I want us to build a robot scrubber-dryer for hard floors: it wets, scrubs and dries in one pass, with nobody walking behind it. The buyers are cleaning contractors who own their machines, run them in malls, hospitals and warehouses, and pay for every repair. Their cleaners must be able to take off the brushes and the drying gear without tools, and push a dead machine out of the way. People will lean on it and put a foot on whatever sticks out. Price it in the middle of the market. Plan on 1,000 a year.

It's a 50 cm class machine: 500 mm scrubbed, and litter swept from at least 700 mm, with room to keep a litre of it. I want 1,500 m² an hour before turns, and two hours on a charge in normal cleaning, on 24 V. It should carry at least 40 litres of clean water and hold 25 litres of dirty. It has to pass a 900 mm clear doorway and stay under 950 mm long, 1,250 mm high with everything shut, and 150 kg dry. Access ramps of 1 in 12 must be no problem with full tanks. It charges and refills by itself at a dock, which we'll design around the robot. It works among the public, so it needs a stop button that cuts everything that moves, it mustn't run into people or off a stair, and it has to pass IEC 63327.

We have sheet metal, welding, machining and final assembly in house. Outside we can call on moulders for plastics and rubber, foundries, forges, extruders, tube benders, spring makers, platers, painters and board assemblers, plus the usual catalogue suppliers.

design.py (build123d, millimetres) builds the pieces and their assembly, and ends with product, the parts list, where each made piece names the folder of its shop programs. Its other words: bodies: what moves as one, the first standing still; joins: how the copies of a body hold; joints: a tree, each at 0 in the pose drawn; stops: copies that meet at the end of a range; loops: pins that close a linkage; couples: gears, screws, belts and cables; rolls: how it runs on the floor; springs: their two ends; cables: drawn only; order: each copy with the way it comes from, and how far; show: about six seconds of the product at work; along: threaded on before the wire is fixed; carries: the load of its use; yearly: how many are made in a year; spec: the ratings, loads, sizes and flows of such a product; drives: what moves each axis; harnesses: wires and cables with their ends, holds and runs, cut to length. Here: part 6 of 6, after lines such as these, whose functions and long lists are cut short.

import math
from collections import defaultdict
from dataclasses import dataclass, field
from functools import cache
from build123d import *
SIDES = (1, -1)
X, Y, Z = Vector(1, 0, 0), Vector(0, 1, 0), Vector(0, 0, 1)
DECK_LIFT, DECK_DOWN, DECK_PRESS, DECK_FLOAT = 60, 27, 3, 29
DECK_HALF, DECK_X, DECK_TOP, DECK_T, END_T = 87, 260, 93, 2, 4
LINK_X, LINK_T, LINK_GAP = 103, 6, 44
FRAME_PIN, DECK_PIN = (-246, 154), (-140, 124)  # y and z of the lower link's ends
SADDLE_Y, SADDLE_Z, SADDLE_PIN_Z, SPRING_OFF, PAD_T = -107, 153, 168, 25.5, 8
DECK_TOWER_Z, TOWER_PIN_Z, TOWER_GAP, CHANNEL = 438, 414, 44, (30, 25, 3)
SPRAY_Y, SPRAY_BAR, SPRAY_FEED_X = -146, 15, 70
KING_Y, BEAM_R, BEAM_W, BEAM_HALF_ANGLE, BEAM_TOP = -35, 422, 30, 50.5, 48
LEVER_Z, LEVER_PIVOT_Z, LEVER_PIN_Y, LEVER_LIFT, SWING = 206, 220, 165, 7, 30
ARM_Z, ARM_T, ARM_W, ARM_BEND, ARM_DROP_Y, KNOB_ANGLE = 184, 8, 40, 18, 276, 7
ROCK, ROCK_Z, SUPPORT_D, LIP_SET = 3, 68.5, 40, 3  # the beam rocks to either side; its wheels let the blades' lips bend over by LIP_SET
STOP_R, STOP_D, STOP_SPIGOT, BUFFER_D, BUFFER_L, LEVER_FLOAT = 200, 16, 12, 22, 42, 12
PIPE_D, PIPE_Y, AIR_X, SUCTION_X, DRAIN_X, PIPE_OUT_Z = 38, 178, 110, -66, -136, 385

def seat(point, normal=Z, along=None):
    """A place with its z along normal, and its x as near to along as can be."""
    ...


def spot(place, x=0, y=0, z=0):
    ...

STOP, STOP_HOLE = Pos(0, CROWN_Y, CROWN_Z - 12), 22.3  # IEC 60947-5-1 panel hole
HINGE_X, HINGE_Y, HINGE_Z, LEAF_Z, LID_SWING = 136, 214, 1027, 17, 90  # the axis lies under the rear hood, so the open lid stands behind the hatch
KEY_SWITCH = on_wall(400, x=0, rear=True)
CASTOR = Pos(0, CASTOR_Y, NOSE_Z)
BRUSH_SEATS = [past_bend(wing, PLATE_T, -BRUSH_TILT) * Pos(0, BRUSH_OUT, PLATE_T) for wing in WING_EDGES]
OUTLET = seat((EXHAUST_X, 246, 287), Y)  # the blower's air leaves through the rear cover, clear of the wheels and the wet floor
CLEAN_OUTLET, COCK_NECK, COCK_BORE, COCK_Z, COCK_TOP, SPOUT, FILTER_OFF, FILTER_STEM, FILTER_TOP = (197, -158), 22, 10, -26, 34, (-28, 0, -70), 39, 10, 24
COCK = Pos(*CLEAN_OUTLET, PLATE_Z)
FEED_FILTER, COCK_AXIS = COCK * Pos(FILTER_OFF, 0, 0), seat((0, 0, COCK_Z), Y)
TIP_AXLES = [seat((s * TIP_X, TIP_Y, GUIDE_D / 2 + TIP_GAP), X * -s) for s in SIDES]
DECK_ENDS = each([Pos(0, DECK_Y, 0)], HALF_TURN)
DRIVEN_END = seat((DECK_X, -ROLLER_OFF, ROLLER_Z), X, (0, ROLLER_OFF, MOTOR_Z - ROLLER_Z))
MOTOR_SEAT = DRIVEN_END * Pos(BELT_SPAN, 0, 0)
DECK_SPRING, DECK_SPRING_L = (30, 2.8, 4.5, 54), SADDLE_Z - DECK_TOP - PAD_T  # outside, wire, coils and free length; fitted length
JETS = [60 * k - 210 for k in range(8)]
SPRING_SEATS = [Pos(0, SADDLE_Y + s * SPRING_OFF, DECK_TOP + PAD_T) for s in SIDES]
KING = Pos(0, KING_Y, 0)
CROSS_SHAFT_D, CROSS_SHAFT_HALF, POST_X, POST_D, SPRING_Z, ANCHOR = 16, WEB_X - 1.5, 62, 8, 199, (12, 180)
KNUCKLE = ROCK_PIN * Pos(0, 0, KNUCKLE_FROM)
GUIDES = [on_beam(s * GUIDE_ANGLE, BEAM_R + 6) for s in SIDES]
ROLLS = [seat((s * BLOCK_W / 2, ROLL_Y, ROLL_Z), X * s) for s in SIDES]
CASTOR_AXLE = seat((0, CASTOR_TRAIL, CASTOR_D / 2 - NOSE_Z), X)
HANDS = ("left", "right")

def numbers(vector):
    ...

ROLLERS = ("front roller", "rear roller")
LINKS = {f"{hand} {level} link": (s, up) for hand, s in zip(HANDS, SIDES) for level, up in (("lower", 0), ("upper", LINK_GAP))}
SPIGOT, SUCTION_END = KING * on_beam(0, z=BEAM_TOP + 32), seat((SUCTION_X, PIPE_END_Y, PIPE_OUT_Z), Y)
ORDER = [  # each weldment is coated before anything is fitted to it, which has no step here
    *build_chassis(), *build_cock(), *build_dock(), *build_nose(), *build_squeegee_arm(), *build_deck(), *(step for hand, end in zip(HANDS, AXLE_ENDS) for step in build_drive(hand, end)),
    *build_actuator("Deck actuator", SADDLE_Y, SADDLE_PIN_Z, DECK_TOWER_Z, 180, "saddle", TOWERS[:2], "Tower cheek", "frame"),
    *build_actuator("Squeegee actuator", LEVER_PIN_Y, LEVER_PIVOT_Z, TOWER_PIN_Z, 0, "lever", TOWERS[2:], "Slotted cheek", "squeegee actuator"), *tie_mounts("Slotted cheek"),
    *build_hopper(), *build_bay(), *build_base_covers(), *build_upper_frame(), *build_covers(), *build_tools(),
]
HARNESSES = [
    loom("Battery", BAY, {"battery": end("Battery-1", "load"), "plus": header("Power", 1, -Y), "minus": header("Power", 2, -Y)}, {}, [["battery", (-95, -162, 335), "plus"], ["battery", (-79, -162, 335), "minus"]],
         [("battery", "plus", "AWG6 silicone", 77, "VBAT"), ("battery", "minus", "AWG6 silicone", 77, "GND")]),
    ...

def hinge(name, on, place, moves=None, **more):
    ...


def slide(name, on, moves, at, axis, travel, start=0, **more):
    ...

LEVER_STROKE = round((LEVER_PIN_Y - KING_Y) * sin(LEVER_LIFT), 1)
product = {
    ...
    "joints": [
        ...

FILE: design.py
        hinge("castor wheel", "castor fork", CASTOR * CASTOR_AXLE),
        *(hinge(f"{hand} tip roller", "frame", axle) for hand, axle in zip(HANDS, TIP_AXLES)),
        *(hinge(f"{hand} brush", "frame", place) for hand, place in zip(HANDS, BRUSH_SEATS)),
        hinge("deck actuator", "frame", seat((0, SADDLE_Y, DECK_TOWER_Z), X)),
        # Under 0 the springs take the stroke, at 12 N/mm. In daily work they are pressed 3, and with the deck's weight load the rollers with 200 N: 1.2 N m on each at a friction of 0.3.
        # On stubborn patches they are pressed 24 of their 29: 450 N and 2.7 N m. With bristles worn by 8 the full stroke still gives 390 N.
        slide("deck lift", "deck actuator", "deck actuator rod", (0, SADDLE_Y, SADDLE_PIN_Z), Z, DECK_LIFT, -DECK_DOWN, after={"deck float": 0}),
        *(hinge(name, "frame", seat((s * (LINK_X + 4), FRAME_PIN[0], FRAME_PIN[1] + up), X)) for name, (s, up) in LINKS.items()),
        hinge("deck", "left lower link", seat((LINK_X + 4, *DECK_PIN), X)),
        slide("deck float", "deck", "saddle", (0, SADDLE_Y, SADDLE_Z), -Z, DECK_FLOAT),
        *(hinge(roller, "deck", end * DRIVEN_END) for roller, end in zip(ROLLERS, DECK_ENDS)),
        *(hinge(f"{roller} motor", "deck", end * MOTOR_SEAT) for roller, end in zip(ROLLERS, DECK_ENDS)),
        slide("squeegee float", "frame", "squeegee actuator", (0, LEVER_PIN_Y, TOWER_PIN_Z), Z, LEVER_FLOAT, type="turn-slide", about=[1, 0, 0], holds_by="load"),  # the floor carries the squeegee
        slide("squeegee lift", "squeegee actuator", "squeegee actuator rod", (0, LEVER_PIN_Y, LEVER_PIVOT_Z), Z, LEVER_STROKE, -LEVER_FLOAT / 2, after={"squeegee float.slide": 0}),  # at 0 the lips just touch the floor; under 0 the squeegee's weight bends them over until its wheels carry it
        hinge("lever", "frame", seat((0, KING_Y, LEVER_PIVOT_Z), X)),
        hinge("squeegee swing", "lever", KING * Pos(0, 0, ARM_Z), "squeegee", range=[-SWING, SWING]),
        hinge("beam rock", "squeegee", KING * KNUCKLE, "beam", range=[-ROCK, ROCK], after={"squeegee lift": LEVER_STROKE, "squeegee float.slide": 0}, holds_by="load"),  # the floor levels the blades

        *(hinge(f"{hand} {kind} wheel", on, KING * axle) for kind, on, axles in (("guide", "beam", GUIDES), ("support", "squeegee", ROLLS)) for hand, axle in zip(HANDS, axles)),
        hinge("lid", "frame", seat((0, HINGE_Y, HINGE_Z), -X), range=[0, LID_SWING], holds_by=["Hinge stand-1", "Hinge leaf-1"]),
        hinge("solution cock", "frame", COCK * COCK_AXIS, range=[-90, 90], holds_by=["Solution cock-1", "Cock handle-1"]),  # it drains the tank at -90, feeds the pump at 0 and is shut at 90
        hinge("key", "frame", KEY_SWITCH, range=[0, 90], holds_by=["Key switch-1", "Switch key-1"]),  # the key also pulls out
        slide("stop button", "lid", "stop button", STOP.position, -Z, 5, holds_by=["Stop button body-1", "Stop button head-1"]),  # it also turns, to let go
    ],
    "loops": [
        {"between": ["deck actuator rod", "saddle"], "at": [0, SADDLE_Y, SADDLE_PIN_Z], "axis": [1, 0, 0]},
        *({"between": [name, "deck"], "at": [s * (LINK_X + 4), DECK_PIN[0], DECK_PIN[1] + up], "axis": [1, 0, 0]} for name, (s, up) in list(LINKS.items())[1:]),
        {"between": ["squeegee actuator rod", "lever"], "at": [0, LEVER_PIN_Y, LEVER_PIVOT_Z], "axis": [1, 0, 0]},
    ],
    "couples": [{"follows": f"{roller} motor", "drive": roller, "between": [f"Motor pulley-{k}", f"Roller pulley-{k}"], "belt": f"Belt-{k}"} for k, roller in enumerate(ROLLERS, 1)],
    "stops": [
        {"joint": "squeegee swing", "at": -SWING, "between": ["Squeegee arm-1", "Swing buffer-1"]},
        {"joint": "squeegee swing", "at": SWING, "between": ["Squeegee arm-1", "Swing buffer-2"]},
        *({"joint": "beam rock", "at": s * ROCK, "between": ["Beam carrier-1", "Squeegee arm-1"]} for s in SIDES),
        {"joint": "deck float", "at": 0, "between": ["Saddle-1", "Spring screw-1"]},
        {"joint": "deck float", "at": DECK_FLOAT, "between": ["Saddle-1", "Spring stop-1"]},
        *({"joint": "squeegee float.slide", "at": at, "between": ["Tower screw-2", "Slotted cheek-1"]} for at in (0, LEVER_FLOAT)),
        {"joint": "lid", "at": 0, "between": ["Lid-1", "Lid buffer-1"]},
        {"joint": "lid", "at": LID_SWING, "between": ["Hinge leaf-1", "Hinge stand-1"]},
    ],
    "springs": [
        *({"copy": f"Deck spring-{k}", "from": ["deck", numbers(foot.position)], "to": ["saddle", numbers(spot(foot, z=DECK_SPRING_L))]} for k, foot in enumerate(SPRING_SEATS, 1)),
        *({"copy": f"Centring spring-{k}", "from": ["lever", [s * POST_X, KING_Y, SPRING_Z]], "to": ["squeegee", [s * ANCHOR[0], KING_Y + ANCHOR[1], SPRING_Z]]} for k, s in enumerate(SIDES, 1)),
    ],
    "rolls": {"along": [0, -1, 0], "wheels": [["left wheel", "Tyre-1"], ["right wheel", "Tyre-2"], ["castor wheel", "Castor wheel-1"]]},
    "drives": [
        *({"joint": f"{hand} wheel", "by": [f"Drive reducer-{k}", f"Drive output-{k}"], "rated": 19, "peak": 40, "speed": 573, "brake": True} for k, hand in enumerate(HANDS, 1)),
        *({"joint": roller, "by": [f"Roller motor-{k}", f"Roller motor shaft-{k}"], "rated": 2.85, "peak": 5.7, "speed": 4800} for k, roller in enumerate(ROLLERS, 1)),
        *({"joint": f"{hand} brush", "by": [f"Brush motor-{k}", f"Brush motor shaft-{k}"], "rated": 3.5, "peak": 5.7, "speed": 480} for k, hand in enumerate(HANDS, 1)),
        *({"joint": f"{name.lower()} lift", "by": [f"{name} actuator-1", f"{name} actuator rod-1"], "rated": rated, "peak": peak, "speed": speed, "brake": True} for name, rated, peak, speed in (("Deck", 1000, 1200, 10), ("Squeegee", 1500, 1800, 6))),  # no brake, but a self-locking screw
    ],
    "cables": [{"d": 40, "finish": "black rubber", "through": [  # the bought 38 mm suction hose hangs free between its cuffs, which alone are pieces
        ["beam", numbers(spot(SPIGOT, z=8)), [0, 0, 1]], ["frame", [SUCTION_X, 400, PIPE_OUT_Z - 75], [-0.1, 0, 1]], ["frame", numbers(spot(SUCTION_END, z=8)), [0, -1, 0]]]}],
    "harnesses": HARNESSES,
    "order": ORDER,
    "carries": [{"on": ["Clean tank-1"], "newtons": 412}, {"on": ["Recovery tank-1"], "newtons": 294}],
    "show": [
        {"move": {"deck lift": DECK_LIFT, "squeegee lift": LEVER_STROKE, "deck float": 0, "squeegee float.slide": 0}, "seconds": 0.9},
        {"move": {"deck lift": 0, "squeegee lift": 0, "deck float": 0, "squeegee float.slide": 0}, "seconds": 0.8},
        {"move": {"deck lift": -DECK_PRESS, "deck float": DECK_PRESS, "squeegee lift": -LEVER_FLOAT / 2, "squeegee float.slide": LEVER_FLOAT / 2,
                  "left brush": -360, "right brush": 360, "front roller": 720, "rear roller": 720}, "seconds": 0.5},
        {"move": {"roll": 450, "left brush": -1080, "right brush": 1080, "front roller": 2880, "rear roller": 2880, "squeegee swing": 20}, "seconds": 1.5, "steady": True},
        {"move": {"roll": 900, "left brush": -1800, "right brush": 1800, "front roller": 5040, "rear roller": 5040, "squeegee swing": -20}, "seconds": 1.5, "steady": True},
        {"move": {"squeegee swing": 0, "lid": 80}, "seconds": 1},
        {"move": {"lid": 0}, "seconds": 0.7},
    ],
    # In daily work the rollers draw 240 W, the blower at 60 % 270 W and all else 190 W, so the pack's 1536 Wh (8 cells of 3.2 V) last 2.2 h. At the full 450 N it draws 1000 W, for 1.5 h.
    "spec": {"size": [800, 840, 1110], "grams": 128000, "volts": 24, "watts": 700, "run_hours": 2, "flows": [
        {"of": "water", "bar": 1, "in": [SPRAY_FEED_X, SPRAY_Y, DECK_TOP + 22], "out": [JETS[0], SPRAY_Y, DECK_TOP - DECK_T - SPRAY_BAR + 0.7], "bore": 1.2},
        {"of": "water", "bar": 0.1, "in": numbers(spot(COCK, z=COCK_TOP - 3)), "out": numbers(spot(COCK * Pos(SPOUT), z=3)), "open": {"solution cock": -90}, "shut": {"solution cock": 90}, "bore": 8},
        {"of": "air", "in": numbers(spot(SUCTION_END, z=-5)), "out": numbers(spot(OUTLET, z=5)), "bore": 15}]},
}
